**Float-operated fuel level transmitter for aircraft tanks**

**Who needs it and why**
- Aircraft builders and repair shops need a unit that bolts to the top of a fuel tank. It turns the height of a float into a potentiometer signal for the cockpit gauge, and also lights a low-level lamp.

**Fit**
- Tank opening: takes a 65.9 mm boss. Everything below the mounting face goes in through it.
- Seat: 104.8 mm across, with five 1/4 in bolts on an 88.9 mm circle.
- Above the tank: at most 55 mm high, and within 75 mm of the opening's centre.
- Inside the tank: 450 mm of clear room to one side of the centre.
- Harness: MIL-DTL-26500 plug, shell 12, three pins, 7/8-20 UNEF. Earth return through the case.

**Performance**
- Full and empty are fixed by the tank: the float's underside is 88.8 mm and 552.4 mm below the mounting face.
- The 28 V DC gauge needs 197 to 205 ohm end to end and limits the circuit to 1 W.
- Signal steps of 5 mm of float travel or less.
- Lamp contact (35 mA) closes on a falling level. It can be set from 15 to 65% of travel and stays closed down to empty.
- Works in fuel as light as 0.72 kg/l, with lift at least 1.5 times what carries the moving parts.

**Duty**
- No fuel may reach the electrical space; leak test at 3.45 bar.
- Survives a 10 N knock on the float in any direction.
- Weather and ozone outside, fuel inside. No lubrication in service.
- Mass: 0.85 kg at most.

**Business**
- 1,000 a year. A premium product: reliability comes before price.
- We are an instrument maker. Units are assembled and set by hand, and tooling must pay for itself at this volume.

# The design

**What the tank and the gauge ask**

The float must travel 552.4 − 88.8 = 463.6 mm, yet pass through an opening for a 65.9 mm boss and stay within 450 mm to one side. The worst load is the 10 N knock: sideways on a long arm it bends the pivot, and up or down it drives the arm into a stop. The electrical parts must stay dry although the motion starts in fuel.

**Where to put the pivot**

A pivot just under the flange needs no long pipe. But an arm that reaches the empty setting from there is over 460 mm long and lies almost level at full, so the float would pass the 450 mm limit. I hang the pivot 292 mm down on a pipe instead. A 380 mm arm then swings 40.0° above level and 35.3° below. Its outermost point, the end of the float's rod, comes 398 mm from the centre.

The pipe is 16 x 1.5 mm aluminium 6061-T6. With the float at empty, a side knock bends it at the socket by 10 N x 486 mm; over a section modulus of 189 mm³ that is 26 MPa. The same knock puts 3,800 N·mm into the 6.96 mm stainless fulcrum stud: 115 MPa. The float's 3.5 mm bronze rod sees 10 x 66 = 660 N·mm where it leaves its shank, or 157 MPa.

**A float that fits the hole**

The float is 64 mm in diameter and 60 mm long, with rounded rims, about 188 cm³. A hollow metal float fails with its first pinhole, and cork lasts only as long as its varnish. I choose closed-cell nitrile foam of 0.2 g/cm³. Submerged, it gives 0.135 kg x 9.81 x 0.38 m = 0.50 N·m, against about 0.27 N·m for the weight of float and arm, or 1.9 times.

**Getting motion out without a sliding seal**

A shaft through a lip seal would add friction and wear, and a worn lip leaks into the electrical space. I use a metal bellows with a lever through it that rocks on a pin at its middle, so the bellows only bends. Fuel stays inside the bellows.

A pin 7 mm behind the fulcrum stud pulls a rod by 7 x (sin 32.0° + sin 43.3°) = 8.5 mm. Through a 33 mm operating arm, the lever rocks 6.9° one way and 7.9° the other. It would touch its holder at 9.8°. A 10 mm crank, with the 36 mm arm that it takes, would need 10.4° one way and strike. A 5 mm crank would put the rod's 4.3 mm link into the stud. The pin also stands 8° above the arm's line: without that, the link would hit the stud at full. With it, 0.3 mm remains.

**From lever to signal**

The lever's ball moves about 7.3 mm and a link turns the wiper through about 64°. The track is a fibre card wound with 0.15 mm nickel-chromium wire. Each turn is 1.63 ohm, so 201 ohm takes 123 turns over the live 64°. That is 3.8 mm of float travel per turn on average, and about 4.2 mm at worst.

A tension spring keeps the play of link and pins on one side. Two trim levers, moved by eccentrics, set the end readings. A brass cam on the wiper's hub works a bought microswitch; an arc slot lets it turn to choose the warning level. It is set to 62% of the travel.

**The head**

The housing carries the flange, the electrical cup, the bellows well and the pipe's socket. Cut from solid it would start as a 1.3 kg billet, so it is a gravity die casting in A356, with 2° draft and a 3 mm cup wall, machined on its seats. The metal may be porous, so it goes out for impregnation; we have no plant for that.

The socket is blind, so the pipe needs no seal. The outlet sits at 36°, midway between two tank bolts. The cover rests on two brass studs that stand 1.2 mm above the cup's rim, which fixes the squeeze of the 1.5 mm gasket. The same studs hold the potentiometer's base and clamp the earth tags metal to metal, through brass sleeves.

**How the rest is made**

- Brass holder, lever, studs, sleeves and screws are turned from bar. The fulcrum is milled from square bar, its pivots reamed in one jig.
- Pipe, rod and float arm are stock aluminium tube, drilled in jigs.
- Stops, trim levers and contact blades are laser cut and formed, which needs little tooling. The stops are stainless 420, hardened.
- Base and wiper arm are pressed from phenolic powder, so they need draft and have pockets for nuts instead of moulded threads.
- All gaskets are FKM. The tank's meets both fuel and ozone. Those of cover, block and receptacle also face the open air, where ozone cracks nitrile, so they are FKM too, the block's as closed-cell sponge. That costs more.

Bellows (24 x 16 x 18 mm, rated 5 bar), receptacle, microswitch, O-ring, rivets and most small fasteners are bought.

**Order of assembly**

1. Pin the lever in its holder, solder the bellows to both, fit this seal in the well and tighten its nut. Drill for the locking rivet through the nut, drive the rivet, and leak test.
2. Fit nameplate and mounting block. Solder leads to the receptacle's pins, pass them into the cup and fit the receptacle.
3. Press the plug into the pipe's foot and ream both for the stud. Press in and peen the stud through the stop bracket, then rivet on the clamp.
4. Rivet the float arm into the fulcrum, pin the rod to fulcrum and operating arm, slide the fulcrum on the stud and add the stops. Press the pipe into its socket and rivet it. Nut the operating arm to the lever and solder the nut.
5. Fit the float.
6. Build the potentiometer. The wiper's clip goes on before the cam's screw, which would block it. Fit it on its insulating pad, with the wiper's link going over the lever's ball, and solder the leads' inner ends.
7. Set stops, span, end readings and warning on a stand, then close, wire and seal the cover.

**Check against the brief**

- Tank seat: met; 104.8 mm flange, 65.9 mm boss, 6.55 mm holes for 6.35 mm bolts.
- Entry through the opening: the float passes, 64 mm in 65.9; the pivot with its stops has to be tilted through, to be tested.
- Height: met; 47.4 mm of 55 to the top of the lead seal, with the tank gasket uncompressed.
- Radius: met; 65.3 mm of 75 at the receptacle's rim.
- Side room: met, 398 mm of 450.
- Harness: met by the bought receptacle, with a bonding tag for the earth wire.
- Full and empty settings: met by geometry, 292 − 203.2 and 292 + 260.4 mm; the stops are adjusted on the stand.
- Resistance: 201 ohm nominal for 197 to 205; each trim lever can shift its end by 2.0°, or 6 ohm, to take up the wire's spread. To be measured on every unit.
- Signal steps: met, about 4.2 mm at worst against 5.
- Warning range: met, about 11 to 73% for 15 to 65%. That the contact stays closed down to empty from the highest settings is to be tested.
- Lift: 1.9 times the weights, for 1.5. That leaves 0.50 / 1.5 − 0.27 = 0.06 N·m for bellows and friction, which are still to be measured.
- Leak test: to be tested on every unit.
- Knock: pipe and stud stay below yield (276 and about 205 MPa). The float's rod does so only in hard-drawn bronze, which its order must name; annealed, it yields at about 140. A stop holds by friction, and its M3 screw must clamp with about 800 N (117 N at a friction of 0.15). To be tested.
- Lamp current: met; the microswitch is rated 1 A.
- Weather, ozone and running without lubrication: the gaskets outside are FKM, which ozone doesn't crack as it does nitrile; all to be tested before release.
- Mass: estimated at 0.70 kg of 0.85, to be weighed.
- Price: not costed, nor whether the moulds for housing, base and wiper arm pay at 1,000 a year; quotes are due.

Weak spots, of which the first three stay open:
- The link's 0.3 mm at the stud is small; its tolerances have to be summed, and the link thinned there if they use it up.
- Pipe and rod may be out by about 1 mm together before the lever meets its holder; their lengths need limits within that, or the rod is drilled at assembly.
- At full, the float's top is only 6.9 mm below the flange, which must also cover the gasket and the tank's skin; the buyer has yet to give its thickness.
- The card's screws are driven askew, the base's nuts lie loose until screwed, and cover and lever make much swarf.

design.py (build123d, millimetres) builds the pieces and their assembly, and ends with product, the parts list, where each made piece names the folder of its shop programs. Its other words: bodies: what moves as one, the first standing still; joins: how the copies of a body hold; joints: a tree, each at 0 in the pose drawn; holds_by: the pair that keeps a setting, or hand, or load; stops: copies that meet at the end of a range; loops: pins that close a linkage; followers: pushed along until they touch; springs: their two ends; cables: drawn only; order: each copy with the way it comes from, and how far; show: about six seconds of the product at work; stands: false if it is held, hung or bolted down; mounted: what a wall, door or bench holds; along: threaded on before the wire is fixed; flexes: a piece that bends as the hinge; part_of: the larger machine; yearly: how many are made in a year; spec: the ratings, loads, sizes and flows of such a product; tolerances: datums, sizes and fits that matter, by piece. Part 1 of 2:

FILE: design.py
"""Float-operated aircraft fuel level transmitter: float arm, rod, bellows seal and wire-wound potentiometer."""
from math import asin, atan2, copysign, cos, degrees, dist, hypot, pi, radians, sin, tan

from build123d import *


# Heights count from the flange's underside.
FLOAT_UP, FLOAT_DOWN = 203.2, 260.4  # the top and bottom settings, from the pivot to the plates that the float rests on
PIVOT_DEPTH, FLOAT_R = 292, 380  # pipe, rod and arm are as long as these settings need
POSE = 1.5

# Housing and cover
FLANGE_D, FLANGE_T = 104.8, 5.5
BOLT_CIRCLE, BOLT_D, BOLTS = 88.9, 6.55, 5  # tank flange for five 1/4 in bolts
BOSS_D, BOSS_H = 65.9, 2.5  # the 2-19/32 in boss that enters the tank's opening
CUP_D, CUP_BORE, CUP_TOP, FLOOR = 70, 64, 31.8, 5
CAST_DRAFT, CAST_FILLET, WEB_FILLET = 2, 1.5, 2.4
WELL_X, WELL_Y, WELL_D, WELL_BORE, WELL_DEPTH, WEB_W = -8, 10, 36, 28, 25.4, 12
SEAT_D, SEAT_DEPTH, SEAT_SINK = 27, 18, 1  # the bellows holder's seat; the floor under it stays 4 thick at both pin holes
PIPE_X, PIPE_Y, SOCKET_D = 18, -8, 22
SOCKET_END, SOCKET_BORE, SOCKET_PRESS, SOCKET_RIVET, RIVET_ANGLE = 4, 15.5, 0.05, 13, 35  # the pipe is pressed home, then riveted
STUD_Y, STUD_BOSS_D, STUD_BOSS_H, STUD_TAP = 27, 9.5, 8, 7.5
COVER_D, COVER_BORE, COVER_H, COVER_T, COVER_EDGE, COVER_HOLE = 73.5, 70.4, 7, 3.5, 1.5, 4.3
GASKET_T, COVER_GAP, BLOCK_GAP, SHELL_GASKET_T, SHELL_GAP = 1.5, 1.2, 1, 1, 0.8  # gaskets, free and fitted
COVER_GASKET_BORE, TANK_GASKET_D, TANK_GASKET_BORE, TANK_GASKET_T = 63, 103, 64.5, 1.5  # the tank gasket clings to the boss
STUD_AF, STUD_M, STUD_TAIL, STUD_SOCKET, LOCK_WASHER_T = 6, 4, 12.7, 9, 0.9
SLEEVE_D, SLEEVE_BORE, SLEEVE_HEAD_D, SLEEVE_HEAD_T = 6, 4.2, 8, 0.8  # each stud clamps its earth tag metal to metal
SCREW_AF, SCREW_HEAD, SCREW_L, WIRE_HOLE, SCREW_TURNS = 10, 4.8, 10, 1.3, (-35, -70)
LOCK_WIRE, SEAL_D, SEAL_T = 0.8, 9.5, 4.5
PLATE_ANGLE, PLATE_SPAN, PLATE_H, PLATE_T, PLATE_Z, PLATE_PINS, PLATE_HOLE = -39, 57, 19.5, 0.5, 17.5, 23.5, 2.3
PLATE_RIVET_HOLE, PLATE_GRIP = 2.05, 3.6  # solid rivets swell and seal their holes in the cup

# Outlet: a short solder-cup receptacle for a MIL-DTL-26500 plug, shell 12, three pins, thread 7/8-20 UNEF
OUTLET_ANGLE, OUTLET_Z, LEAD_HOLE = 36, 21.5, 10
SHELL_D, SHELL_PITCH, SHELL_L, SHELL_REAR_D, SHELL_REAR_L = 22.2, 1.27, 13, 19, 7.5
SHELL_SQUARE, SHELL_T, SHELL_HOLES, CONTACT_CIRCLE, CONTACT_TAIL = 26.2, 2.2, 20.6, 5.6, 11
BLOCK_FACE, BLOCK_W, BLOCK_NECK, BLOCK_NECK_END, BLOCK_COVE, BLOCK_EDGE = 48.5, 26.5, 23, 36, 5, 3
BLOCK_BORE, BLOCK_BORE_L, BLOCK_TAP, COVER_ROOM = 19.5, 8, 5.5, 0.5
BLOCK_SCREW_R, BLOCK_SCREW_PITCH, CSK_D = 43.5, 12, 6.8

# Bellows seal
PIN_D, PIN_L, PIN_HEAD, PIN_FIT, PIN_RUN = 2, 13, 2.6, 1.98, 2.05  # pins, their peened heads, and reamed press and running holes
BELLOWS_D, BELLOWS_BORE, BELLOWS_WALL, FOLDS, FOLD_PITCH, CUFF = 24, 16, 0.1, 10, 1.4, 2
SPIGOT_D = BELLOWS_BORE - 0.1  # solder gap
HOLDER_M, HOLDER_TAIL, HOLDER_D, HOLDER_T, NECK_D, NECK_H = 17, 12.4, 26.5, 1.5, PIN_L, 13.5
NECK_BORE, THROAT_D, THROAT_TOP = 8.2, 13.5, 2
SEAT_BORE, SEAT_LEAD_IN, LEAD_IN_ANGLE, LAND_D, LAND_L = 18, 19, 60, 17.95, 5  # the holder's thread passes clear of the sealing bore
RING_D, RING_CORD, RING_ROOT, RING_GROOVE, RING_Z = 15.5, 1.5, 15.7, 2, 2.5  # the O-ring is squeezed by 23%
KEY_L, KEY_OUT, KEY_R, KEY_SINK = 4, 2, 11.3, 2.2
LOCK_D, LOCK_L, LOCK_SINK, LOCK_R, NUT_AF, NUT_T = 1.6, 6, 2.6, 12.3, 27, 4
LEVER_D, HUB_D, HUB_LAND, HUB_L, LEVER_DROP, LEVER_TAIL = 5.5, 8, 1, 8, 26.5, 10
LEVER_RISE, STEM_D, STEM_NECK, BALL_D = 28.3, 5, 2.2, 3
OP_W, OP_T, OP_BEND, OP_RISE, OP_TIP, OP_HOLE, FORK_W, OP_SLOT = 12, 4, 6, 22, 3, 4.2, 4.8, 9

# Rod, pipe and pivot
CRANK, CRANK_LAG = 7, 8  # the rod's pin stands above the arm's line, so that its link clears the stud at full
ROD_D, ROD_WALL, EYE_D, EYE_END, UPPER_BARE, LOWER_BARE, ROD_LAP = 6, 0.8, 4.3, 2.3, 34, 15, 11
ROD_RIVET, ROD_RIVET_D, ROD_HOLE = 6, 1.4, 1.5
PIPE_D, PIPE_WALL, PIPE_FOOT = 16, 1.5, 18
PLUG_SEAT, PLUG_L = 13.3, 24  # the plug is pressed flush into the pipe's bored foot, then both are reamed across for the stud
AXLE_D, AXLE_RUN, AXLE_FILLET, COLLAR_D, COLLAR_T, AXLE_HEAD_D, AXLE_HEAD_T = 7, 6.96, 0.4, 10, 1.9, 8.8, 1.2
AXLE_TIP_D, AXLE_END, SPLIT_PIN = 5, 25, 1.6  # the end that carries the stops
SHEET, DISC_R, DISC_HOLES_R, DISC_HOLE, RIVET_D = 1.5, 21.5, 17, 3.1, 3
STEP_R, STEP_H, STEP_SLOPE, STEP_BEND = 23.8, 3.5, 50, 3
SECTOR_R, SECTOR_ROOT, SECTOR_TIP, SECTOR_SLOT = 38, (8, 19.9), (40, 14), (6, 20)
CLAMP_H, CLAMP_WINDOW = 30, 9
STOP_R, STOP_SCREW, STOP_SLOT_W, STOP_INNER, STOP_BEND, STOP_HUB, STOP_GAP = 32.5, 18, 3.4, 28.5, 4, 5.5, 3
FULL_SLOTS, EMPTY_SLOTS = [(6, 11), (19, 30)], [(6, 25)]
FULCRUM_W, FULCRUM_HALF, FULCRUM_D, FULCRUM_REACH, FORK_ROOT = PIN_L, 10.5, 12.5, 38, 1.5
ARM_D, ARM_WALL, ARM_START, ARM_RIVETS, ARM_HOLE = 9.5, 0.9, 12, (17, 23.5), 2.1
SHANK_D, SHANK_L, SHANK_RIVET, SHANK_PIN, WIRE_D, WIRE_LAP = 7.4, 45, 21, 39, 3.5, 15
FORK_BARE, FLOAT_D, FLOAT_L, FLOAT_EDGE, FLOAT_BORE = 36, 64, 60, 7, 4
FLOAT_LAYERS, SEAM_W, SEAM_DEPTH = 3, 0.6, 0.3
FLOAT_WASHER_D, FLOAT_WASHER_T, PINCH_L, PINCH_W, PINCH_T, WIRE_END = 16.5, 1, 3, 4.6, 2.3, 2

# Potentiometer: its angles count about the wiper shaft from +x, with the wiper at mid-stroke
PAD_T, BASE_D, BASE_T, DRAFT, SEAT_DRAFT, BASE_HOLE, WINDOW_L, WINDOW_W = 0.5, 63.5, 4, 1, 0.6, SLEEVE_D + 0.1, 12, 6
RIB_X, RIB_Y, RIB_L, RIB_W, RIB_H = 8, 24, 6, 2, 2.5  # keeps an earth tag from turning onto its trim lever
SHAFT_X, SHAFT_D, SHAFT_RUN, SHAFT_AF, SHAFT_COLLAR_T, SHAFT_BOSS_D, SHAFT_BOSS_H = 8, 3, 2.95, 6, 1.5, 9, 1
CLIP_GROOVE, CLIP_W = 2.3, 0.65  # for a DIN 6799 clip
TRACK_R, CARD_T, CARD_H, CARD_HALF, CARD_SCREWS, WINDING_HALF, WALL_T, WALL_H = 30, 1, 12, 53, 48, 42, 2.5, 14.5
CARD_SEAT = (CARD_SCREWS - 3, CARD_SCREWS + 7)  # each card screw stands 2.5 d or more from the wall's end and top
OHMS, RESIST_D, RESISTIVITY = 201, 0.15, 1.09e-3  # nickel-chromium 80/20, ohm mm
TRIM_HALF, TRIM_T, TRIM_W, TRIM_L, TRIM_LEG, TRIM_TAB, TRIM_SCREW = 32, 0.5, 8, 21.5, 5, (5.5, 10.5), 17
FINGER_W, FINGER_L, FINGER_ANGLE, FINGER_BEND, FINGER_PRESS = 2.5, 9.5, 80, 1, 0.45  # a finger is drawn free, as far into the winding as it is sprung back
ECC_AF, ECC_T, ECC_D, ECC_H, ECC_THROW, M2_HOLE = 7, 1.8, 4.5, 0.4, 0.6, 2.2
WIPER_HUB_D, WIPER_HUB_H, WIPER_T, WIPER_ARM_R, STAGE_H, SHOE_SCREW, WIPER_SET = 6.5, 10.5, 2.5, 3.2, 2.2, 8, 1.8
LUG_ANGLE, LUG_R, LUG_SLOT, LINK_T, LINK_EYE, LINK_W, LINK_HOLE = 78, 6.7, (6.2, 8.3), 3, 5.6, 3, 3.05  # the link's eyes are long enough to carry it level on the ball
ADJUST_HEAD_D, ADJUST_HEAD_T, ADJUST_SHOULDER, ADJUST_TAIL, ADJUST_SLOT = 5, 1.4, LINK_T + 0.2, 6, (0.4, 0.8)
CAM_R, CAM_NOSE, CAM_DWELL, CAM_T, CAM_EYE, CAM_BORE = 8, 1.5, 23, 3, 9, 6.4
CAM_SCREW_R, CAM_SEAT_W, CAM_SEAT_H = 5.6, 5, 6.5
CAM_SET, CAM_SLOT = -16.7, (-47, -9)
BLADE_T, BLADE_W, BLADE_ROOT, BLADE_SLOPE, BLADE_BEND, BLADE_TIP, CONTACT_H = 0.3, 4, 4.5, 5, 1, 2, 0.5  # shoe and leaf are drawn as they sit; their force is trimmed by bending
POST_ANGLE, POST_R, POST_D = -52, 19.5, 9
HOOK_ANGLE, HOOK_R, ANCHOR_AT, ANCHOR_AF, ANCHOR_FOOT, ANCHOR_TAIL = 270, 7, (-17, -4), 4, 2, 4.8
ANCHOR_D, ANCHOR_NECK, ANCHOR_HEAD, HOOK_W, ANCHOR_BOSS_D, ANCHOR_BOSS_H = 3.5, 1.6, 2.9, 4.2, 7.5, 4
SPRING_D, SPRING_WIRE, SPRING_COILS, SPRING_INSIDE = 4, 0.45, 26, 18.4  # free inside its hooks; it outpulls bellows and wiper friction all through the stroke
SWITCH_X, SWITCH_Y, SWITCH_PAD, SWITCH_HOLES, SWITCH_T, SWITCH_HINGE, SWITCH_FREE = 21.95, -2.6, 1.5, 6.5, 5.8, (-5.4, 5.3), 12.5
SWITCH_SLIDE = 0.8  # each way, to bring the switch's overtravel onto the cam
PRESS, TAG_T = 0.03, 0.3  # the interference of fulcrum stud and pipe plug; solder lugs


def polar(r, angle):
    return r * cos(radians(angle)), r * sin(radians(angle))


def swing(height):
    """The arm's angle above level when the float's rim rests on a plate at this height above the pivot."""
    along, under = FLOAT_R - copysign(FLOAT_L / 2 - FLOAT_EDGE, height), FLOAT_D / 2 - FLOAT_EDGE
    return degrees(asin((height + FLOAT_EDGE) / hypot(along, under)) + atan2(under, along))


# Sizes that follow
FULL, EMPTY = swing(FLOAT_UP), -swing(-FLOAT_DOWN)
STOP_SLOTS = {FULL: FULL_SLOTS, EMPTY: EMPTY_SLOTS}
COVER_Z = CUP_TOP + COVER_GAP
SKIRT_Z = COVER_Z + COVER_T - COVER_H
BLOCK_TOP = OUTLET_Z + BLOCK_W / 2
NECK_TOP = SKIRT_Z - COVER_ROOM
DECK = FLOOR + PAD_T + BASE_T
TAG_Z = DECK + SLEEVE_HEAD_T
STUD_Z = TAG_Z + TAG_T + LOCK_WASHER_T
STUD_L = COVER_Z - STUD_Z
CRANK_PIN = polar(CRANK, 180 - CRANK_LAG)
ROD_X, ROD_DEPTH = PIPE_X + polar(CRANK, POSE - CRANK_LAG)[0], PIVOT_DEPTH + polar(CRANK, POSE - CRANK_LAG)[1]
BELLOWS_L = FOLDS * FOLD_PITCH + 2 * CUFF
ROCK_DEPTH = SEAT_DEPTH - HOLDER_T - BELLOWS_L / 2  # the lever rocks at the middle of the bellows, which then only bends
OP_REACH, OP_SAG = ROD_X - WELL_X, LEVER_DROP - OP_RISE
ROD_L = ROD_DEPTH - ROCK_DEPTH - OP_SAG - UPPER_BARE - LOWER_BARE
PIPE_TOP, PIPE_STEP = PIVOT_DEPTH - SOCKET_END, PIVOT_DEPTH - WELL_DEPTH - 0.5
CAP_Z = ROCK_DEPTH - SEAT_DEPTH + HOLDER_T + BELLOWS_L - CUFF
STOP_Z = WELL_Y + FULCRUM_W / 2 + 1.4  # the inner stop leaf, behind a washer and the end play
AXLE_PIN = STOP_Z + 2 * SHEET + 1.8
STOP_LINE = FULCRUM_D / 2 - STOP_BEND  # where a leaf starts to curve over the fulcrum
FLOAT_START = FLOAT_R - FLOAT_L / 2
ARM_REACH = FLOAT_START - FORK_BARE
WIRE_START = ARM_REACH - WIRE_LAP
PINCHES = [FLOAT_START - FLOAT_WASHER_T - PINCH_L / 2, FLOAT_START + FLOAT_L + FLOAT_WASHER_T + PINCH_L / 2]
WIRE_L = PINCHES[1] + PINCH_L / 2 + WIRE_END - WIRE_START
WIPER_Z = DECK + SHAFT_BOSS_H + SHAFT_COLLAR_T
WIPER_H = WIPER_HUB_H + WIPER_T
SHOE_Z = WIPER_Z + WIPER_H + STAGE_H
SHOE_REACH = TRACK_R - SHOE_SCREW
POST_TOP = SHOE_Z + BLADE_T + (POST_R - BLADE_ROOT) * tan(radians(BLADE_SLOPE)) + CONTACT_H
CARD_TOP = SHOE_Z - (SHOE_REACH - BLADE_ROOT) * tan(radians(BLADE_SLOPE)) - CONTACT_H - RESIST_D
CARD_Z = CARD_TOP - CARD_H / 2
WALL_R = TRACK_R + CARD_T / 2
FINGER_R = TRACK_R - CARD_T / 2 - RESIST_D + FINGER_PRESS - polar(FINGER_L, FINGER_ANGLE)[0] - (FINGER_BEND + TRIM_T) * sin(radians(FINGER_ANGLE))
TURN_OHMS = RESISTIVITY * (2 * (CARD_H + CARD_T) + pi * RESIST_D) / (pi * RESIST_D**2 / 4)
WINDING_PITCH = TRACK_R * radians(2 * TRIM_HALF) * TURN_OHMS / OHMS
ANCHOR_Z = DECK + ANCHOR_BOSS_H
SPRING_Z = (ANCHOR_Z + WIPER_Z + WIPER_HUB_H) / 2
LUG = Vector(SHAFT_X, 0) + Vector(polar(LUG_R, LUG_ANGLE + WIPER_SET))
LINK = Vector(WELL_X, WELL_Y) - LUG
LINK_Z = WIPER_Z + WIPER_HUB_H - 0.4 - LINK_T
HOOK = Vector(SHAFT_X, 0) + Vector(polar(HOOK_R, HOOK_ANGLE + WIPER_SET))
PULL = (Vector(ANCHOR_AT) - HOOK).normalized()
SPRING_L, SPRING_FREE = dist(ANCHOR_AT, (HOOK.X, HOOK.Y)) - ANCHOR_NECK, SPRING_INSIDE - 2 * ANCHOR_NECK  # both between the anchors' necks
NOSE = (Vector(SHAFT_X - SWITCH_X, -SWITCH_Y) + Vector(polar(CAM_R - CAM_NOSE, CAM_SET + CAM_DWELL / 2 + WIPER_SET))).rotate(Axis.Z, -90) - Vector(SWITCH_HINGE)
SWITCH_LIFT = degrees(atan2(NOSE.Y, NOSE.X) - asin((CAM_NOSE + 0.15) / NOSE.length))  # the switch lever lies on the cam's nose

UP, DOWN = (Align.CENTER, Align.CENTER, Align.MIN), (Align.CENTER, Align.CENTER, Align.MAX)
ALONG_X, ALONG_Y, FLIP = Rot(0, 90, 0), Rot(-90, 0, 0), Rot(180, 0, 0)
ACROSS_SOCKET = Rot(0, 0, RIVET_ANGLE) * ALONG_X
CUT = Mode.SUBTRACT


def barrel(d, z0, z1, mode=Mode.ADD):
    """A round step, or a bore, from z0 to z1."""
    with Locations((0, 0, (z0 + z1) / 2)):
        Cylinder(d / 2, abs(z1 - z0), mode=mode)


def cross_holes(d, *heights, along=ALONG_Y):
    with Locations(*[Pos(0, 0, z) * along for z in heights]):
        Cylinder(d / 2, 2 * SOCKET_D, mode=CUT)


def make_peened_pin(length):
    """A pin along z, flush at both ends in its countersinks."""
    with BuildPart() as pin:
        Cylinder(PIN_D / 2, length)
        with Locations(Pos(0, 0, length / 2), FLIP * Pos(0, 0, length / 2)):
            Cone(PIN_D / 2, PIN_HEAD / 2, (PIN_HEAD - PIN_D) / 2, align=DOWN)
    return pin.part


def blind_hole(d, depth):
    """A drilled hole down from z = 0, with the drill's point."""
    barrel(d, -depth, 0, CUT)
    with Locations((0, 0, -depth)):
        Cone(0, d / 2, 0.3 * d, align=DOWN, mode=CUT)


def tapped_hole(d, pitch, depth):
    barrel(d, -depth, 0, CUT)
    blind_hole(d - pitch, depth + 2 * pitch)


def folded(middle, t):
    """The section of sheet t thick along a middle line."""
    sides = [Wire(middle.edges()).offset_2d(t / 2, side=side, closed=False) for side in (Side.LEFT, Side.RIGHT)]
    ends = [Edge.make_line(a, min((sides[1] @ 0, sides[1] @ 1), key=lambda b: (b - a).length)) for a in (sides[0] @ 0, sides[0] @ 1)]
    return Face(Wire([*sides[0].edges(), *sides[1].edges(), *ends]))


def sector(r0, r1, start, end):
    with BuildSketch() as sketch:
        with BuildLine():
            for r in {r0, r1} - {0}:
                ThreePointArc(polar(r, start), polar(r, (start + end) / 2), polar(r, end))
            for angle in (start, end):
                Line(polar(r0, angle), polar(r1, angle))
        make_face()
    return sketch.sketch


def arc_slot(r, start, end, width):
    with BuildSketch() as sketch:
        SlotArc(Edge.make_circle(r, start_angle=start, end_angle=end), width)
    return sketch.sketch


# Head
def housing_underside():
    """The boss with the bellows well, the pipe socket and the stud bosses, as cast."""
    slope = tan(radians(CAST_DRAFT))
    with BuildPart() as under:
        with BuildSketch(Plane.XY.offset(-WELL_DEPTH)):
            with Locations((WELL_X, WELL_Y)):
                Circle(WELL_D / 2)
            with Locations((PIPE_X, PIPE_Y)):
                Circle(SOCKET_D / 2)
            SlotCenterPoint(((WELL_X + PIPE_X) / 2, (WELL_Y + PIPE_Y) / 2), (PIPE_X, PIPE_Y), WEB_W)
            fillet(vertices(), WEB_FILLET)
        extrude(amount=WELL_DEPTH, taper=-CAST_DRAFT)
        with Locations((0, STUD_Y, 0), (0, -STUD_Y, 0)):
            Cone(STUD_BOSS_D / 2, STUD_BOSS_D / 2 + slope * STUD_BOSS_H, STUD_BOSS_H, align=DOWN)
        barrel(CUP_D, -BOSS_H, 0)
        fillet(under.faces().filter_by_position(Axis.Z, -BOSS_H, -BOSS_H).face().inner_wires().edges(), CAST_FILLET)
        barrel(BOSS_D, -WELL_DEPTH, 0, Mode.INTERSECT)
    return under.part


def well_core():
    with BuildPart() as core:
        with Locations((WELL_X, WELL_Y, SEAT_SINK - SEAT_DEPTH)):
            Cone(WELL_BORE / 2, WELL_BORE / 2 + CUP_TOP * tan(radians(CAST_DRAFT)), CUP_TOP, align=UP)
        fillet(core.edges().group_by(Axis.Z)[0], CAST_FILLET)
    return core.part

def make_housing():
    with BuildPart() as housing:
        barrel(FLANGE_D, 0, FLANGE_T)
        chamfer(housing.edges().group_by(Axis.Z)[-1], 0.5)
        barrel(CUP_D, FLANGE_T, CUP_TOP)
        add(housing_underside())
        barrel(CUP_BORE, FLOOR, CUP_TOP, CUT)
        with PolarLocations(BOLT_CIRCLE / 2, BOLTS):
            barrel(BOLT_D, 0, FLANGE_T, CUT)
        add(well_core(), mode=CUT)
        with Locations((WELL_X, WELL_Y)):
            barrel(SEAT_D, -SEAT_DEPTH, 0, CUT)
            with Locations((0, 0, -SEAT_DEPTH)):
                CounterSinkHole(SEAT_BORE / 2, SEAT_LEAD_IN / 2, WELL_DEPTH - SEAT_DEPTH, LEAD_IN_ANGLE)  # leads the O-ring in
        with Locations((WELL_X + KEY_R, WELL_Y, -SEAT_DEPTH)):
            blind_hole(PIN_D + 0.1, KEY_SINK)
        with Locations(Pos(WELL_X - LOCK_R, WELL_Y, -WELL_DEPTH) * FLIP):  # drilled through the tight nut, wherever that stops
            blind_hole(LOCK_D, LOCK_SINK)
        with Locations((0, STUD_Y, FLOOR), (0, -STUD_Y, FLOOR)):
            tapped_hole(STUD_M, 0.7, STUD_TAP)
        with Locations((PIPE_X, PIPE_Y)):
            barrel(SOCKET_BORE, -WELL_DEPTH, -SOCKET_END, CUT)
            with Locations(Pos(0, 0, -SOCKET_RIVET) * ACROSS_SOCKET):
                Cylinder(DISC_HOLE / 2, SOCKET_D + 2, mode=CUT)
        with Locations(Rot(0, 0, OUTLET_ANGLE)):
            with Locations(Pos(0, 0, OUTLET_Z) * ALONG_X):
                barrel(LEAD_HOLE, 0, CUP_D, CUT)
            with Locations(*[Pos(BLOCK_SCREW_R, side * BLOCK_SCREW_PITCH / 2) * FLIP for side in (1, -1)]):
                CounterSinkHole(1.7, CSK_D / 2, FLANGE_T, 90)
        with Locations(*[Rot(0, 0, PLATE_ANGLE + side * PLATE_PINS) * Pos(0, 0, PLATE_Z) * ALONG_X for side in (1, -1)]):
            barrel(PLATE_RIVET_HOLE, 0, CUP_D, CUT)
    return housing.part

def make_cover():
    with BuildPart() as cover:
        barrel(COVER_D, COVER_T - COVER_H, COVER_T)
        fillet(cover.edges().group_by(Axis.Z)[-1], COVER_EDGE)
        barrel(COVER_BORE, -COVER_H, 0, CUT)
        with Locations((0, STUD_Y), (0, -STUD_Y)):
            Hole(COVER_HOLE / 2)
    return cover.part


def make_washer(bore, d, t):
    with BuildPart() as washer:
        barrel(d, 0, t)
        Hole(bore / 2)
    return washer.part


def make_cover_gasket():
    return make_washer(COVER_GASKET_BORE, CUP_D, GASKET_T)


def make_tank_gasket():
    with BuildPart() as gasket:
        barrel(TANK_GASKET_D, 0, TANK_GASKET_T)
        Hole(TANK_GASKET_BORE / 2)
        with PolarLocations(BOLT_CIRCLE / 2, BOLTS):
            Hole(BOLT_D / 2)
    return gasket.part


def hexagon(af, z0, z1, crown=0):
    """Hexagon bar; crown turns the upper corners off."""
    with BuildPart() as bar:
        with BuildSketch(Plane.XY.offset(z0)):
            RegularPolygon(af / 2, 6, major_radius=False)
        extrude(amount=z1 - z0)
        if crown:
            with Locations((0, 0, z1)):
                Cone(af / 2 - 0.2 + (z1 - z0) / tan(radians(crown)), af / 2 - 0.2, z1 - z0, align=DOWN, mode=Mode.INTERSECT)
    return bar.part


def make_cover_screw():
    with BuildPart() as screw:
        barrel(STUD_M, -SCREW_L, 0)
        chamfer(screw.edges().group_by(Axis.Z)[0], 0.5)
        add(hexagon(SCREW_AF, 0, SCREW_HEAD, crown=30))
        cross_holes(WIRE_HOLE, SCREW_HEAD / 2)
    return screw.part


def make_cover_stud():
    with BuildPart() as stud:
        barrel(STUD_M, -STUD_TAIL, 0)
        chamfer(stud.edges().group_by(Axis.Z)[0], 0.5)
        add(hexagon(STUD_AF, 0, STUD_L))
        with Locations((0, 0, STUD_L)):
            tapped_hole(STUD_M, 0.7, STUD_SOCKET)
    return stud.part


def make_stud_sleeve():
    with BuildPart() as sleeve:
        barrel(SLEEVE_D, FLOOR - DECK, 0)
        barrel(SLEEVE_HEAD_D, 0, SLEEVE_HEAD_T)
        Hole(SLEEVE_BORE / 2)
    return sleeve.part


SEAL = Pos(-8, 1, COVER_Z + COVER_T + SEAL_D / 2) * Rot(0, 50, 0)
SCREW_SEATS = [Pos(0, side * STUD_Y, COVER_Z + COVER_T + 0.8) * Rot(0, 0, turn - 90) for side, turn in zip((-1, 1), SCREW_TURNS)]


def make_lead_seal():
    with BuildPart() as seal:
        Cylinder(SEAL_D / 2, SEAL_T)
        fillet(seal.edges().filter_by(GeomType.CIRCLE), 1)
        cross_holes(LOCK_WIRE, 0)
    return seal.part


def make_locking_wire():
    """From the seal through both screw heads and back into the seal."""
    eyes = [seat * Pos(0, 0, SCREW_HEAD / 2) for seat in SCREW_SEATS]
    runs = [(SEAL, -0.1, -SEAL_D / 2), (eyes[0], -4.5, 4.5), (Pos(8.5, 0) * eyes[0] * Rot(0, 0, 100 - SCREW_TURNS[0]), 0, 2),
            (eyes[1], 4.5, -4.5), (Pos(-7.5, 0) * eyes[1] * Rot(0, 0, 90 - SCREW_TURNS[1]), 1, -1), (SEAL, SEAL_D / 2, 0.1)]
    with BuildPart() as wire:
        with BuildLine() as path:
            straights = [Line(*[(place * Pos(0, y)).position for y in ends]) for place, *ends in runs]
            for a, b in zip(straights, straights[1:]):
                Bezier(a @ 1, a @ 1 + 4 * (a % 1), b @ 0 - 4 * (b % 0), b @ 0)
        with BuildSketch(Plane(straights[0] @ 0, z_dir=straights[0] % 0)):
            Circle(LOCK_WIRE / 2)
        sweep(path=path.wire())
    return wire.part


def make_nameplate():
    with BuildPart() as plate:
        with BuildSketch():
            add(sector(CUP_D / 2, CUP_D / 2 + PLATE_T, -PLATE_SPAN / 2, PLATE_SPAN / 2))
        extrude(amount=PLATE_H / 2, both=True)
        with Locations(*[Rot(0, 0, side * PLATE_PINS) * ALONG_X for side in (1, -1)]):
            barrel(PLATE_HOLE, 0, CUP_D, CUT)
    return plate.part


def block_plan():
    with BuildSketch() as plan:
        Rectangle(BLOCK_FACE, BLOCK_W, align=(Align.MIN, Align.CENTER))
        with Locations((0, BLOCK_NECK / 2 + BLOCK_COVE), (0, -BLOCK_NECK / 2 - BLOCK_COVE)):
            SlotCenterToCenter(2 * BLOCK_NECK_END, 2 * BLOCK_COVE, mode=CUT)
        Circle(CUP_D / 2 + BLOCK_GAP, mode=CUT)
    return plan.sketch


def make_block():
    with BuildPart() as block:
        with Locations((0, 0, FLANGE_T)):
            Box(BLOCK_FACE, BLOCK_W, BLOCK_TOP - FLANGE_T, align=(Align.MIN, Align.CENTER, Align.MIN))
        fillet(block.edges().filter_by(Axis.X).group_by(Axis.Z)[-1], BLOCK_EDGE)
        extrude(block_plan(), BLOCK_TOP, mode=Mode.INTERSECT)
        barrel(COVER_D + 2 * COVER_ROOM, NECK_TOP, BLOCK_TOP, CUT)
        with Locations(Pos(BLOCK_FACE, 0, OUTLET_Z) * ALONG_X):
            barrel(BLOCK_BORE, -BLOCK_BORE_L, 0, CUT)
            barrel(LEAD_HOLE, -BLOCK_FACE, 0, CUT)
            with GridLocations(SHELL_HOLES, SHELL_HOLES, 2, 2):
                tapped_hole(2.5, 0.45, BLOCK_TAP)
        with Locations(*[Pos(BLOCK_SCREW_R, side * BLOCK_SCREW_PITCH / 2, FLANGE_T) * FLIP for side in (1, -1)]):
            tapped_hole(3, 0.5, BLOCK_TAP)
    return block.part


BLOCK_GASKET_HALF = degrees(asin(BLOCK_NECK / 2 / (CUP_D / 2 + GASKET_T)))


def make_block_gasket():
    with BuildPart() as gasket:
        with BuildSketch(Plane.XY.offset(FLANGE_T)):
            add(sector(CUP_D / 2, CUP_D / 2 + GASKET_T, -BLOCK_GASKET_HALF, BLOCK_GASKET_HALF))
        extrude(amount=NECK_TOP - FLANGE_T)
        with Locations(Pos(0, 0, OUTLET_Z) * ALONG_X):
            barrel(LEAD_HOLE - 2, 0, CUP_D, CUT)
    return gasket.part


def make_shell_flange(t):
    """The receptacle's square flange, and its gasket."""
    with BuildPart() as flange:
        with BuildSketch():
            RectangleRounded(SHELL_SQUARE, SHELL_SQUARE, (SHELL_SQUARE - SHELL_HOLES) / 2)
            Circle(SHELL_REAR_D / 2, mode=CUT)
            with GridLocations(SHELL_HOLES, SHELL_HOLES, 2, 2):
                Circle(1.5, mode=CUT)
        extrude(amount=t)
    return flange.part


def make_receptacle_shell():
    top = SHELL_T + SHELL_L
    with BuildPart() as shell:
        with BuildSketch(Plane.XZ):
            crests = [(SHELL_D / 2 - 0.65 * (k % 2), top - 0.6 - k * SHELL_PITCH / 2) for k in range(14)]
            Polygon((8, -SHELL_REAR_L), (8, top), (SHELL_D / 2 - 0.65, top), *crests, (SHELL_D / 2 - 0.65, SHELL_T / 2),
                    (SHELL_REAR_D / 2, SHELL_T / 2), (SHELL_REAR_D / 2, -SHELL_REAR_L), align=None)
        revolve(axis=Axis.Z)
        add(make_shell_flange(SHELL_T))
        with Locations((-8, 0, top - 1)):
            Box(2, 2, 9, align=DOWN)  # the plug's key
    return shell.part


def make_receptacle_insert():
    with BuildPart() as insert:
        barrel(16, -SHELL_REAR_L, 5)
        with PolarLocations(CONTACT_CIRCLE / 2, 3):
            add(make_receptacle_pin(), mode=CUT)
    return insert.part


def make_receptacle_pin():
    with BuildPart() as pin:
        barrel(1.6, -CONTACT_TAIL, 11.5)
        fillet(pin.edges().group_by(Axis.Z)[-1], 0.6)
        barrel(3, -2, 0)  # the collar that the insert holds
    return pin.part


# Bellows seal
def make_pivot_pin():
    return make_peened_pin(PIN_L)


def make_rod_pin():
    return make_peened_pin(OP_W)


def make_holder():
    with BuildPart() as holder:
        barrel(HOLDER_M, -HOLDER_TAIL, -LAND_L)
        chamfer(holder.edges().group_by(Axis.Z)[0], 0.7)
        barrel(LAND_D, -LAND_L, -RING_Z - RING_GROOVE / 2)
        barrel(RING_ROOT, -LAND_L, 0)
        barrel(LAND_D, -RING_Z + RING_GROOVE / 2, 0)
        barrel(HOLDER_D, 0, HOLDER_T)
        barrel(SPIGOT_D, HOLDER_T, HOLDER_T + CUFF)
        barrel(NECK_D, HOLDER_T, NECK_H)
        Hole(NECK_BORE / 2)
        with Locations(Pos(0, 0, -HOLDER_TAIL) * FLIP):
            blind_hole(THROAT_D, HOLDER_TAIL + THROAT_TOP)
        add(Pos(0, 0, SEAT_DEPTH - ROCK_DEPTH) * ALONG_Y * make_pivot_pin(), mode=CUT)
        with Locations((KEY_R, 0)):
            Hole(PIN_FIT / 2)
    return holder.part


def make_bellows():
    root, crest = (BELLOWS_BORE + BELLOWS_WALL) / 2, (BELLOWS_D - BELLOWS_WALL) / 2
    walls = [(r, CUFF + (k + 0.25 + rise) * FOLD_PITCH) for k in range(FOLDS) for r, rise in ((root, 0), (crest, 0), (crest, 0.5), (root, 0.5))]
    with BuildLine() as middle:
        FilletPolyline((root, 0), *walls, (root, BELLOWS_L), radius=0.2 * FOLD_PITCH)
    with BuildPart() as bellows:
        with BuildSketch(Plane.XZ):
            add(folded(middle.line, BELLOWS_WALL))
        revolve(axis=Axis.Z)
    return bellows.part


BALL_NECK = LEVER_RISE - BALL_D / 2 * cos(asin(STEM_NECK / BALL_D))  # where the ball leaves the stem


def make_lever():
    with BuildPart() as lever:
        barrel(4, -LEVER_DROP - LEVER_TAIL, 0)
        chamfer(lever.edges().group_by(Axis.Z)[0], 0.5)
        barrel(LEVER_D, -LEVER_DROP, CAP_Z)
        with BuildSketch(Plane.XZ):  # the hub is crowned, to rock in the holder's neck
            Polygon((0, -HUB_L / 2), (LEVER_D / 2, -HUB_L / 2), (HUB_D / 2, -HUB_LAND / 2), (HUB_D / 2, HUB_LAND / 2), (LEVER_D / 2, HUB_L / 2), (0, HUB_L / 2), align=None)
        revolve(axis=Axis.Z)
        barrel(SPIGOT_D, CAP_Z, CAP_Z + CUFF)
        with Locations((0, 0, CAP_Z + CUFF)):
            Cone(STEM_D / 2, STEM_NECK / 2, BALL_NECK - CAP_Z - CUFF + 0.01, align=UP)
        with Locations((0, 0, LEVER_RISE)):
            Sphere(BALL_D / 2)
        cross_holes(PIN_RUN, 0)
    return lever.part


def make_bellows_nut():
    with BuildPart() as nut:
        add(hexagon(NUT_AF, 0, NUT_T, crown=30))
        Hole(HOLDER_M / 2)
        with PolarLocations(LOCK_R, 2):  # the hole farther from the locating pin guides the drill for the locking rivet
            Hole(LOCK_D / 2)
    return nut.part


def make_operating_arm():
    with BuildLine() as middle:
        FilletPolyline((0, -OP_T / 2), (OP_REACH, -OP_T / 2), (OP_REACH, OP_RISE + OP_TIP), radius=OP_BEND + OP_T / 2)
    with BuildPart() as arm:
        with BuildSketch(Plane.XZ):
            add(folded(middle.line, OP_T))
        extrude(amount=OP_W / 2, both=True)
        barrel(OP_W, -OP_T, 0)
        Hole(OP_HOLE / 2)
        with BuildSketch(Plane.XY.offset(-OP_T)):  # the fork
            with Locations((OP_REACH, 0)):
                SlotOverall(2 * (OP_SLOT + FORK_W), FORK_W)
        extrude(amount=2 * OP_RISE, mode=CUT)
        add(Pos(OP_REACH, 0, OP_RISE) * ALONG_Y * make_rod_pin(), mode=CUT)
    return arm.part


# Rod, pipe and pivot
def make_rod_link(bare):
    with BuildPart() as link:
        barrel(EYE_D, -EYE_END, bare + ROD_LAP)
        cross_holes(PIN_RUN, 0)
        cross_holes(ROD_HOLE, bare + ROD_RIVET)
    return link.part


def make_upper_link():
    return make_rod_link(UPPER_BARE)


def make_lower_link():
    return make_rod_link(LOWER_BARE)


def make_rod():
    with BuildPart() as rod:
        barrel(ROD_D, 0, ROD_L)
        Hole(ROD_D / 2 - ROD_WALL)
        cross_holes(ROD_HOLE, ROD_RIVET, ROD_L - ROD_RIVET)
    return rod.part


def make_pipe():
    with BuildPart() as pipe:
        barrel(PIPE_D, -PIPE_FOOT, PIPE_STEP)
        barrel(SOCKET_BORE + SOCKET_PRESS, PIPE_STEP, PIPE_TOP)
        chamfer(pipe.edges().group_by(Axis.Z)[-1], 0.4)
        Hole(PIPE_D / 2 - PIPE_WALL)
        barrel(PLUG_SEAT, -PIPE_FOOT, PLUG_L - PIPE_FOOT, CUT)
        cross_holes(AXLE_D, 0)
        cross_holes(DISC_HOLE, PIVOT_DEPTH - SOCKET_RIVET, along=ACROSS_SOCKET)
    return pipe.part


def make_plug():
    with BuildPart() as plug:
        barrel(PLUG_SEAT + PRESS, -PIPE_FOOT, PLUG_L - PIPE_FOOT)
        chamfer(plug.edges().filter_by(GeomType.CIRCLE), 0.5)
        cross_holes(AXLE_D, 0)
    return plug.part


def make_axle(head=AXLE_HEAD_D):
    """The fulcrum stud; its tail is peened over the pipe."""
    with BuildPart() as axle:
        barrel(AXLE_RUN, SHEET, STOP_Z - 1)
        barrel(COLLAR_D, SHEET, SHEET + COLLAR_T)
        fillet(axle.edges().filter_by(GeomType.CIRCLE).group_by(Axis.Z)[1].sort_by(SortBy.RADIUS)[0], AXLE_FILLET)
        barrel(AXLE_TIP_D, SHEET, AXLE_END)
        chamfer(axle.edges().group_by(Axis.Z)[-1], 0.4)
        barrel(AXLE_D + PRESS, -PIPE_D, SHEET)
        barrel(head, -PIPE_D - AXLE_HEAD_T * (AXLE_HEAD_D / head) ** 2, -PIPE_D)
        cross_holes(SPLIT_PIN, AXLE_PIN)
    return axle.part


def bracket_outline():
    with BuildSketch() as outline:
        Polygon(*[(x, side * y) for (x, y), side in ((SECTOR_ROOT, -1), (SECTOR_TIP, -1), (SECTOR_TIP, 1), (SECTOR_ROOT, 1))], align=None)
        Circle(SECTOR_R, mode=Mode.INTERSECT)
        Circle(DISC_R)
    return outline.sketch


def bracket_dish(reach=SECTOR_R + 2):
    """The round step that sets the slotted sector back from the fulcrum."""
    with BuildLine() as middle:
        FilletPolyline((0, SHEET / 2), (STEP_R, SHEET / 2), (STEP_R + STEP_H / tan(radians(STEP_SLOPE)), SHEET / 2 - STEP_H), (reach, SHEET / 2 - STEP_H), radius=STEP_BEND + SHEET / 2)
    with BuildPart() as dish:
        with BuildSketch(Plane.XZ):
            add(folded(middle.line, SHEET))
        revolve(axis=Axis.Z)
    return dish.part


DISC_HOLES = [polar(DISC_HOLES_R, 22.5 + 45 * k) for k in range(8)]
CLAMP_RIVETS = [(x, y) for x, y in DISC_HOLES if abs(x) > abs(y)]


def make_bracket():
    with BuildPart() as bracket:
        add(bracket_dish())
        with BuildSketch():
            add(bracket_outline())
            Circle(AXLE_D / 2 + 0.1, mode=CUT)
            with Locations(*DISC_HOLES):
                Circle(DISC_HOLE / 2, mode=CUT)
            add(arc_slot(STOP_R, *SECTOR_SLOT, STOP_SLOT_W), mode=CUT)
            add(arc_slot(STOP_R, -SECTOR_SLOT[1], -SECTOR_SLOT[0], STOP_SLOT_W), mode=CUT)
        extrude(amount=2 * STEP_H, both=True, mode=Mode.INTERSECT)
    return bracket.part


def clamp_outline():
    with BuildSketch() as outline:
        Circle(DISC_R)
        Rectangle(2 * DISC_R + 1, CLAMP_H, mode=Mode.INTERSECT)
        with Locations(*CLAMP_RIVETS):
            Circle(DISC_HOLE / 2, mode=CUT)
    return outline.sketch


def make_clamp():
    leg = (PIPE_D + SHEET) / 2
    with BuildLine() as middle:
        for side in (1, -1):
            FilletPolyline((side * (DISC_R + 1), -SHEET / 2), (side * leg, -SHEET / 2), (side * leg, -PIPE_D / 2), radius=1.5 * SHEET)
        CenterArc((0, -PIPE_D / 2), leg, 180, 180)
    with BuildPart() as clamp:
        with BuildSketch(Plane.XZ):
            add(folded(middle.line, SHEET))
        extrude(amount=CLAMP_H, both=True)
        extrude(clamp_outline(), -2 * PIPE_D, mode=Mode.INTERSECT)
        Hole(CLAMP_WINDOW / 2)
    return clamp.part


def stop_arm():
    """The part of a stop leaf that swings on the stud; it narrows to let a screwdriver by."""
    with BuildSketch() as arm:
        Polygon((0, -STOP_HUB), (STOP_INNER - STOP_HUB, -STOP_HUB), (STOP_INNER + 2, 0), (SECTOR_R, 0), (SECTOR_R, STOP_LINE), (0, STOP_LINE), align=None)
        Circle(STOP_HUB)
        Circle(AXLE_TIP_D / 2 + 0.1, mode=CUT)
    return arm.sketch


def stop_foot(angle):
    with BuildSketch() as foot:
        add(sector(STOP_INNER, SECTOR_R, STOP_GAP - angle, 0))
        with Locations((STOP_INNER, 0)):
            Rectangle(SECTOR_R - STOP_INNER, STOP_LINE, align=Align.MIN)
        for start, end in STOP_SLOTS[angle]:
            add(arc_slot(STOP_R, -end, -start, STOP_SLOT_W), mode=CUT)
    return foot.sketch

def make_stop(angle, arm_z):
    foot_z, over = SHEET - STEP_H, (FULCRUM_D + SHEET) / 2
    with BuildLine() as middle:
        FilletPolyline((0, foot_z + SHEET / 2), (over, foot_z + SHEET / 2), (over, arm_z + SHEET / 2), (0, arm_z + SHEET / 2), radius=STOP_BEND + SHEET / 2)
    with BuildPart() as stop:
        with BuildSketch(Plane.YZ.offset(STOP_INNER)):
            add(folded(middle.line, SHEET))
        extrude(amount=SECTOR_R - STOP_INNER)
        for z, outline in ((foot_z, stop_foot(angle)), (arm_z, stop_arm())):
            with BuildSketch(Plane.XY.offset(z)):
                add(outline)
            extrude(amount=SHEET)
    return stop.part


def make_full_stop():
    return make_stop(FULL, STOP_Z)


def make_empty_stop():
    return mirror(make_stop(EMPTY, STOP_Z + SHEET), Plane.XZ)


def make_fulcrum():
    with BuildPart() as fulcrum:
        Box(2 * FULCRUM_HALF, FULCRUM_W, FULCRUM_W)
        with Locations(ALONG_X):
            barrel(FULCRUM_D, 0, FULCRUM_REACH)
            with Locations((0, 0, FULCRUM_REACH)):
                blind_hole(ARM_D + 0.1, FULCRUM_REACH - ARM_START)
            cross_holes(ARM_HOLE, *ARM_RIVETS)
        with Locations((FORK_ROOT, 0)):
            Box(2 * FULCRUM_HALF, FULCRUM_W, FORK_W, align=(Align.MAX, Align.CENTER, Align.CENTER), mode=CUT)
        with Locations(FLIP * Pos(0, 0, FULCRUM_W / 2)):
            CounterSinkHole(AXLE_D / 2, AXLE_D / 2 + AXLE_FILLET, FULCRUM_W, 90)  # clears the stud's fillet
        add(Pos(*CRANK_PIN) * make_pivot_pin(), mode=CUT)
    return fulcrum.part


# Float arm; z counts from the pivot
def make_float_arm():
    with BuildPart() as arm:
        barrel(ARM_D, ARM_START, ARM_REACH)
        barrel(ARM_D - 2 * ARM_WALL, ARM_START, ARM_REACH, CUT)
        cross_holes(ARM_HOLE, *ARM_RIVETS, ARM_REACH - SHANK_RIVET, ARM_REACH - SHANK_PIN)
    return arm.part

def make_shank():
    with BuildPart() as shank:
        barrel(SHANK_D, -SHANK_L, 0)
        chamfer(shank.edges().filter_by(GeomType.CIRCLE), 0.5)
        blind_hole(WIRE_D + 0.1, WIRE_LAP)
        cross_holes(ARM_HOLE, -SHANK_RIVET, -SHANK_PIN)
    return shank.part


def make_fork():
    """A straight rod, pinched flat on both sides of the float."""
    with BuildPart() as fork:
        barrel(WIRE_D, 0, WIRE_L)
        for z in PINCHES:
            barrel(WIRE_D, z - WIRE_START - PINCH_L / 2, z - WIRE_START + PINCH_L / 2, CUT)
            with BuildSketch(Plane.XY.offset(z - WIRE_START)):
                SlotOverall(PINCH_W, PINCH_T, rotation=90)
            extrude(amount=PINCH_L / 2, both=True)
    return fork.part


def make_float():
    with BuildPart() as cork:
        barrel(FLOAT_D, 0, FLOAT_L)
        fillet(cork.edges().filter_by(GeomType.CIRCLE), FLOAT_EDGE)
        Hole(FLOAT_BORE / 2)
        with Locations(*[(0, 0, FLOAT_L * k / FLOAT_LAYERS - SEAM_W / 2) for k in range(1, FLOAT_LAYERS)]):
            add(make_washer(FLOAT_D - 2 * SEAM_DEPTH, FLOAT_D + 1, SEAM_W), mode=CUT)
    return cork.part


def make_float_washer():
    return make_washer(WIRE_D + 0.2, FLOAT_WASHER_D, FLOAT_WASHER_T)


# Potentiometer
POST_AT = Vector(SHAFT_X, 0) + Vector(polar(POST_R, POST_ANGLE))
TRIM_SCREWS = [(SHAFT_X, side * TRIM_SCREW) for side in (1, -1)]
SWITCH_SCREWS = [(SWITCH_X, SWITCH_Y + side * SWITCH_HOLES / 2) for side in (1, -1)]
SWITCH_SLOT_ENDS = [(x + side * SWITCH_SLIDE, y) for x, y in SWITCH_SCREWS for side in (1, -1)]
M2_POCKET, DEEP_POCKET, POST_POCKET, ANCHOR_POCKET = 2.2, 2.8, POST_TOP - DECK + BASE_T - 3, BASE_T + ANCHOR_BOSS_H - WIPER_T
NUT_POCKETS = [(TRIM_SCREWS, 4.2, M2_POCKET, M2_HOLE), ([ANCHOR_AT], 4.3, ANCHOR_POCKET, M2_HOLE), ([POST_AT], 4.9, POST_POCKET, M2_HOLE),
               (SWITCH_SLOT_ENDS, 3.4, DEEP_POCKET, 1.8), ([(SHAFT_X, 0)], 5.7, DEEP_POCKET, SHAFT_D + 0.2)]  # places, across flats, depth, hole


def make_pad():
    with BuildPart() as pad:
        with BuildSketch():
            Circle(BASE_D / 2)
            with Locations((WELL_X, WELL_Y)):
                Circle(WINDOW_L / 2 + 1, mode=CUT)
            with Locations((0, BASE_D / 2), (0, -BASE_D / 2)):
                SlotCenterToCenter(BASE_D - 2 * STUD_Y, BASE_HOLE, rotation=90, mode=CUT)
        extrude(amount=PAD_T)
    return pad.part


def base_moulding():
    with BuildPart() as base:
        with BuildSketch():
            Circle(BASE_D / 2)
            with Locations((WELL_X - 1, WELL_Y)):
                SlotOverall(WINDOW_L, WINDOW_W, mode=CUT)
        extrude(amount=BASE_T, taper=DRAFT)
        deck = Plane.XY.offset(BASE_T).shift_origin((SHAFT_X, 0, BASE_T))
        with BuildSketch(deck):  # the curved wall stands just behind the winding
            add(arc_slot(WALL_R + 0.2 + WALL_T / 2, 180 - CARD_SCREWS, 180 + CARD_SCREWS, WALL_T))
        extrude(amount=WALL_H, taper=DRAFT)
        for side in (1, -1):  # seats for the card's ends
            with BuildSketch(deck):
                add(arc_slot(WALL_R + 0.2 + WALL_T / 2, *sorted(180 + side * end for end in CARD_SEAT), WALL_T + 0.5))
            extrude(amount=WALL_H, taper=SEAT_DRAFT)
        with Locations(deck):
            barrel(SHAFT_BOSS_D, 0, SHAFT_BOSS_H)
        with BuildSketch(Plane.XY.offset(BASE_T)):
            with Locations(POST_AT):
                Circle(POST_D / 2)
        extrude(amount=POST_TOP - DECK, taper=DRAFT)
        with BuildSketch(Plane.XY.offset(BASE_T)):
            with Locations(ANCHOR_AT):
                Circle(ANCHOR_BOSS_D / 2)
        extrude(amount=ANCHOR_BOSS_H, taper=DRAFT)
        with BuildSketch(Plane.XY.offset(BASE_T)):
            with Locations((RIB_X, RIB_Y), (RIB_X, -RIB_Y)):
                SlotOverall(RIB_L, RIB_W)
        extrude(amount=RIB_H, taper=DRAFT)
        with BuildSketch(Plane.XY.offset(BASE_T)):
            with Locations((SWITCH_X - 0.5, SWITCH_Y)):
                RectangleRounded(8, 12, 1)
        extrude(amount=SWITCH_PAD)
        with BuildSketch():
            with Locations(*SWITCH_SCREWS):
                SlotCenterToCenter(2 * SWITCH_SLIDE, 1.8)
        extrude(amount=BASE_T + SWITCH_PAD, mode=CUT)
        for places, af, depth, hole in NUT_POCKETS:
            with BuildSketch():
                with Locations(*places):
                    RegularPolygon(af / 2, 6, major_radius=False)
            extrude(amount=depth, taper=DRAFT, mode=CUT)
            with Locations(*places):
                Hole(hole / 2)
    return base.part


def make_base():
    with BuildPart() as base:
        add(base_moulding())
        with Locations((0, STUD_Y), (0, -STUD_Y)):
            Hole(BASE_HOLE / 2)
        with Locations(*[Pos(SHAFT_X, 0, CARD_Z - DECK + BASE_T) * Rot(0, 0, 180 + side * CARD_SCREWS) * ALONG_X for side in (1, -1)]):
            barrel(M2_HOLE, TRACK_R, 2 * TRACK_R, CUT)
    return base.part


def make_card():
    with BuildPart() as card:
        with BuildSketch():
            add(sector(TRACK_R - CARD_T / 2, WALL_R, -CARD_HALF, CARD_HALF))
        extrude(amount=CARD_H / 2, both=True)
        with Locations(*[Rot(0, 0, side * CARD_SCREWS) * ALONG_X for side in (1, -1)]):
            barrel(M2_HOLE, 0, 2 * TRACK_R, CUT)
    return card.part


def make_winding():
    # Spaced turns of resistance wire, wound and varnished on the card before that is curved, bared where they are touched, drawn as one layer
    with BuildPart() as winding:
        with BuildSketch(Plane.XZ.rotated((0, 0, -WINDING_HALF))):
            with Locations((TRACK_R, 0)):
                RectangleRounded(CARD_T + 2 * RESIST_D, CARD_H + 2 * RESIST_D, RESIST_D)
                Rectangle(CARD_T, CARD_H, mode=CUT)
        revolve(axis=Axis.Z, revolution_arc=2 * WINDING_HALF)
    return winding.part


FINGER_HALF = degrees(asin(FINGER_W / 2 / (TRACK_R - CARD_T / 2 - RESIST_D)))
FINGER = Rot(0, 0, 180 - TRIM_HALF - FINGER_HALF) * Pos(FINGER_R, 0)  # the root of a trim lever's finger, whose inner edge ends the live track


def trim_outline():
    """A trim lever swings on the shaft's boss; its eccentric stands in the slot."""
    knee = [(FINGER * Pos(u, v)).position for u, v in ((0, -7), (0, FINGER_W / 2), (-2, FINGER_W / 2), (-3.5, -5))]
    with BuildSketch() as outline:
        Polygon((TRIM_W / 2, 2.5), (TRIM_W / 2, TRIM_L), (-12, TRIM_L), *[(p.X, p.Y) for p in knee], (-12, TRIM_L - TRIM_LEG), (-TRIM_W / 2, TRIM_L - TRIM_LEG), (-TRIM_W / 2, 2.5), align=None)
        Circle(SHAFT_BOSS_D / 2 + 0.05, mode=CUT)
        with Locations((0, TRIM_SCREW - ECC_THROW / 2)):
            SlotCenterToCenter(ECC_THROW + 0.2, ECC_D + 0.1, rotation=90, mode=CUT)
        with Locations(TRIM_TAB):  # solder eye
            with Locations((-1, 0)):
                SlotCenterToCenter(2, 3.4)
            Circle(0.6, mode=CUT)
    return outline.sketch


def make_plus_trim():
    corner = (FINGER_BEND + TRIM_T / 2) * tan(radians(FINGER_ANGLE / 2))
    with BuildLine() as middle:
        FilletPolyline((-1, TRIM_T / 2), (corner, TRIM_T / 2), Vector(corner, TRIM_T / 2) + Vector(polar(corner + FINGER_L, FINGER_ANGLE)), radius=FINGER_BEND + TRIM_T / 2)
    with BuildPart() as trim:
        extrude(trim_outline(), TRIM_T, dir=(0, 0, 1))
        with BuildSketch(Plane(FINGER * Plane.XZ.location)):
            add(folded(middle.line, TRIM_T))
        extrude(amount=FINGER_W / 2, both=True)
    return trim.part


def make_minus_trim():
    return mirror(make_plus_trim(), Plane.XZ)


def make_eccentric():
    with BuildPart() as eccentric:
        add(hexagon(ECC_AF, 0, ECC_T))
        barrel(ECC_D, -ECC_H, 0)
        with Locations((0, ECC_THROW)):
            Hole(M2_HOLE / 2)
    return eccentric.part


CLIP_Z = SHAFT_COLLAR_T + WIPER_H + 0.15
SHAFT_TAIL, SHAFT_TOP = BASE_T + SHAFT_BOSS_H - 0.1, CLIP_Z + CLIP_W + 1


def make_shaft():
    with BuildPart() as shaft:
        barrel(SHAFT_D, -SHAFT_TAIL, 0)
        chamfer(shaft.edges().group_by(Axis.Z)[0], 0.3)
        add(hexagon(SHAFT_AF, 0, SHAFT_COLLAR_T))
        barrel(SHAFT_RUN, 0, CLIP_Z)
        barrel(CLIP_GROOVE, CLIP_Z, SHAFT_TOP)
        barrel(SHAFT_RUN, CLIP_Z + CLIP_W, SHAFT_TOP)
    return shaft.part


def wiper_moulding():
    ends = [(-SHOE_SCREW, 0), polar(LUG_SLOT[1], LUG_ANGLE), polar(HOOK_R, HOOK_ANGLE)]
    cam_slot = arc_slot(CAM_SCREW_R, *CAM_SLOT, M2_HOLE)
    with BuildPart() as wiper:
        with BuildSketch(Plane.XY.offset(WIPER_HUB_H)):
            Circle(WIPER_HUB_D / 2)
        extrude(amount=-WIPER_HUB_H, taper=DRAFT)
        with BuildSketch(Plane.XY.offset(WIPER_HUB_H)) as seat:  # the warning cam is screwed up against this
            add(arc_slot(CAM_SCREW_R, *CAM_SLOT, CAM_SEAT_W))
            add(cam_slot, mode=CUT)
        extrude(amount=-CAM_SEAT_H, taper=DRAFT)
        with BuildSketch(Plane.XY.offset(WIPER_HUB_H)):
            add(seat.sketch_local)
            Circle(CAM_R - WIPER_ARM_R + 1)
            for x, y in ends:
                SlotCenterPoint((x / 2, y / 2), (x, y), 2 * WIPER_ARM_R)
            SlotCenterPoint(polar(sum(LUG_SLOT) / 2, LUG_ANGLE), ends[1], M2_HOLE, mode=CUT)
            add(cam_slot, mode=CUT)
        extrude(amount=WIPER_T)
        with Locations(ends[0]):  # the shoe's stage, with its nut underneath
            barrel(2 * WIPER_ARM_R, WIPER_H, WIPER_H + STAGE_H)
            add(hexagon(4.2, WIPER_HUB_H, WIPER_HUB_H + M2_POCKET), mode=CUT)
        with Locations(ends[0], ends[2]):
            Hole(M2_HOLE / 2)
    return wiper.part


def make_wiper():
    with BuildPart() as wiper:
        add(wiper_moulding())
        Hole(SHAFT_D / 2)
    return wiper.part


def cam_outline():
    with BuildSketch() as outline:
        add(sector(0, CAM_R - CAM_NOSE, -CAM_DWELL / 2, CAM_DWELL / 2))
        offset(amount=CAM_NOSE)
        Circle(CAM_EYE / 2)
    return outline.sketch


def make_warning_cam():
    """Swings on the wiper's hub; its dwell holds the switch closed down to empty."""
    with BuildPart() as cam:
        extrude(cam_outline(), CAM_T, dir=(0, 0, 1))
        Hole(CAM_BORE / 2)
        with Locations((CAM_SCREW_R, 0)):
            Hole(1)
    return cam.part
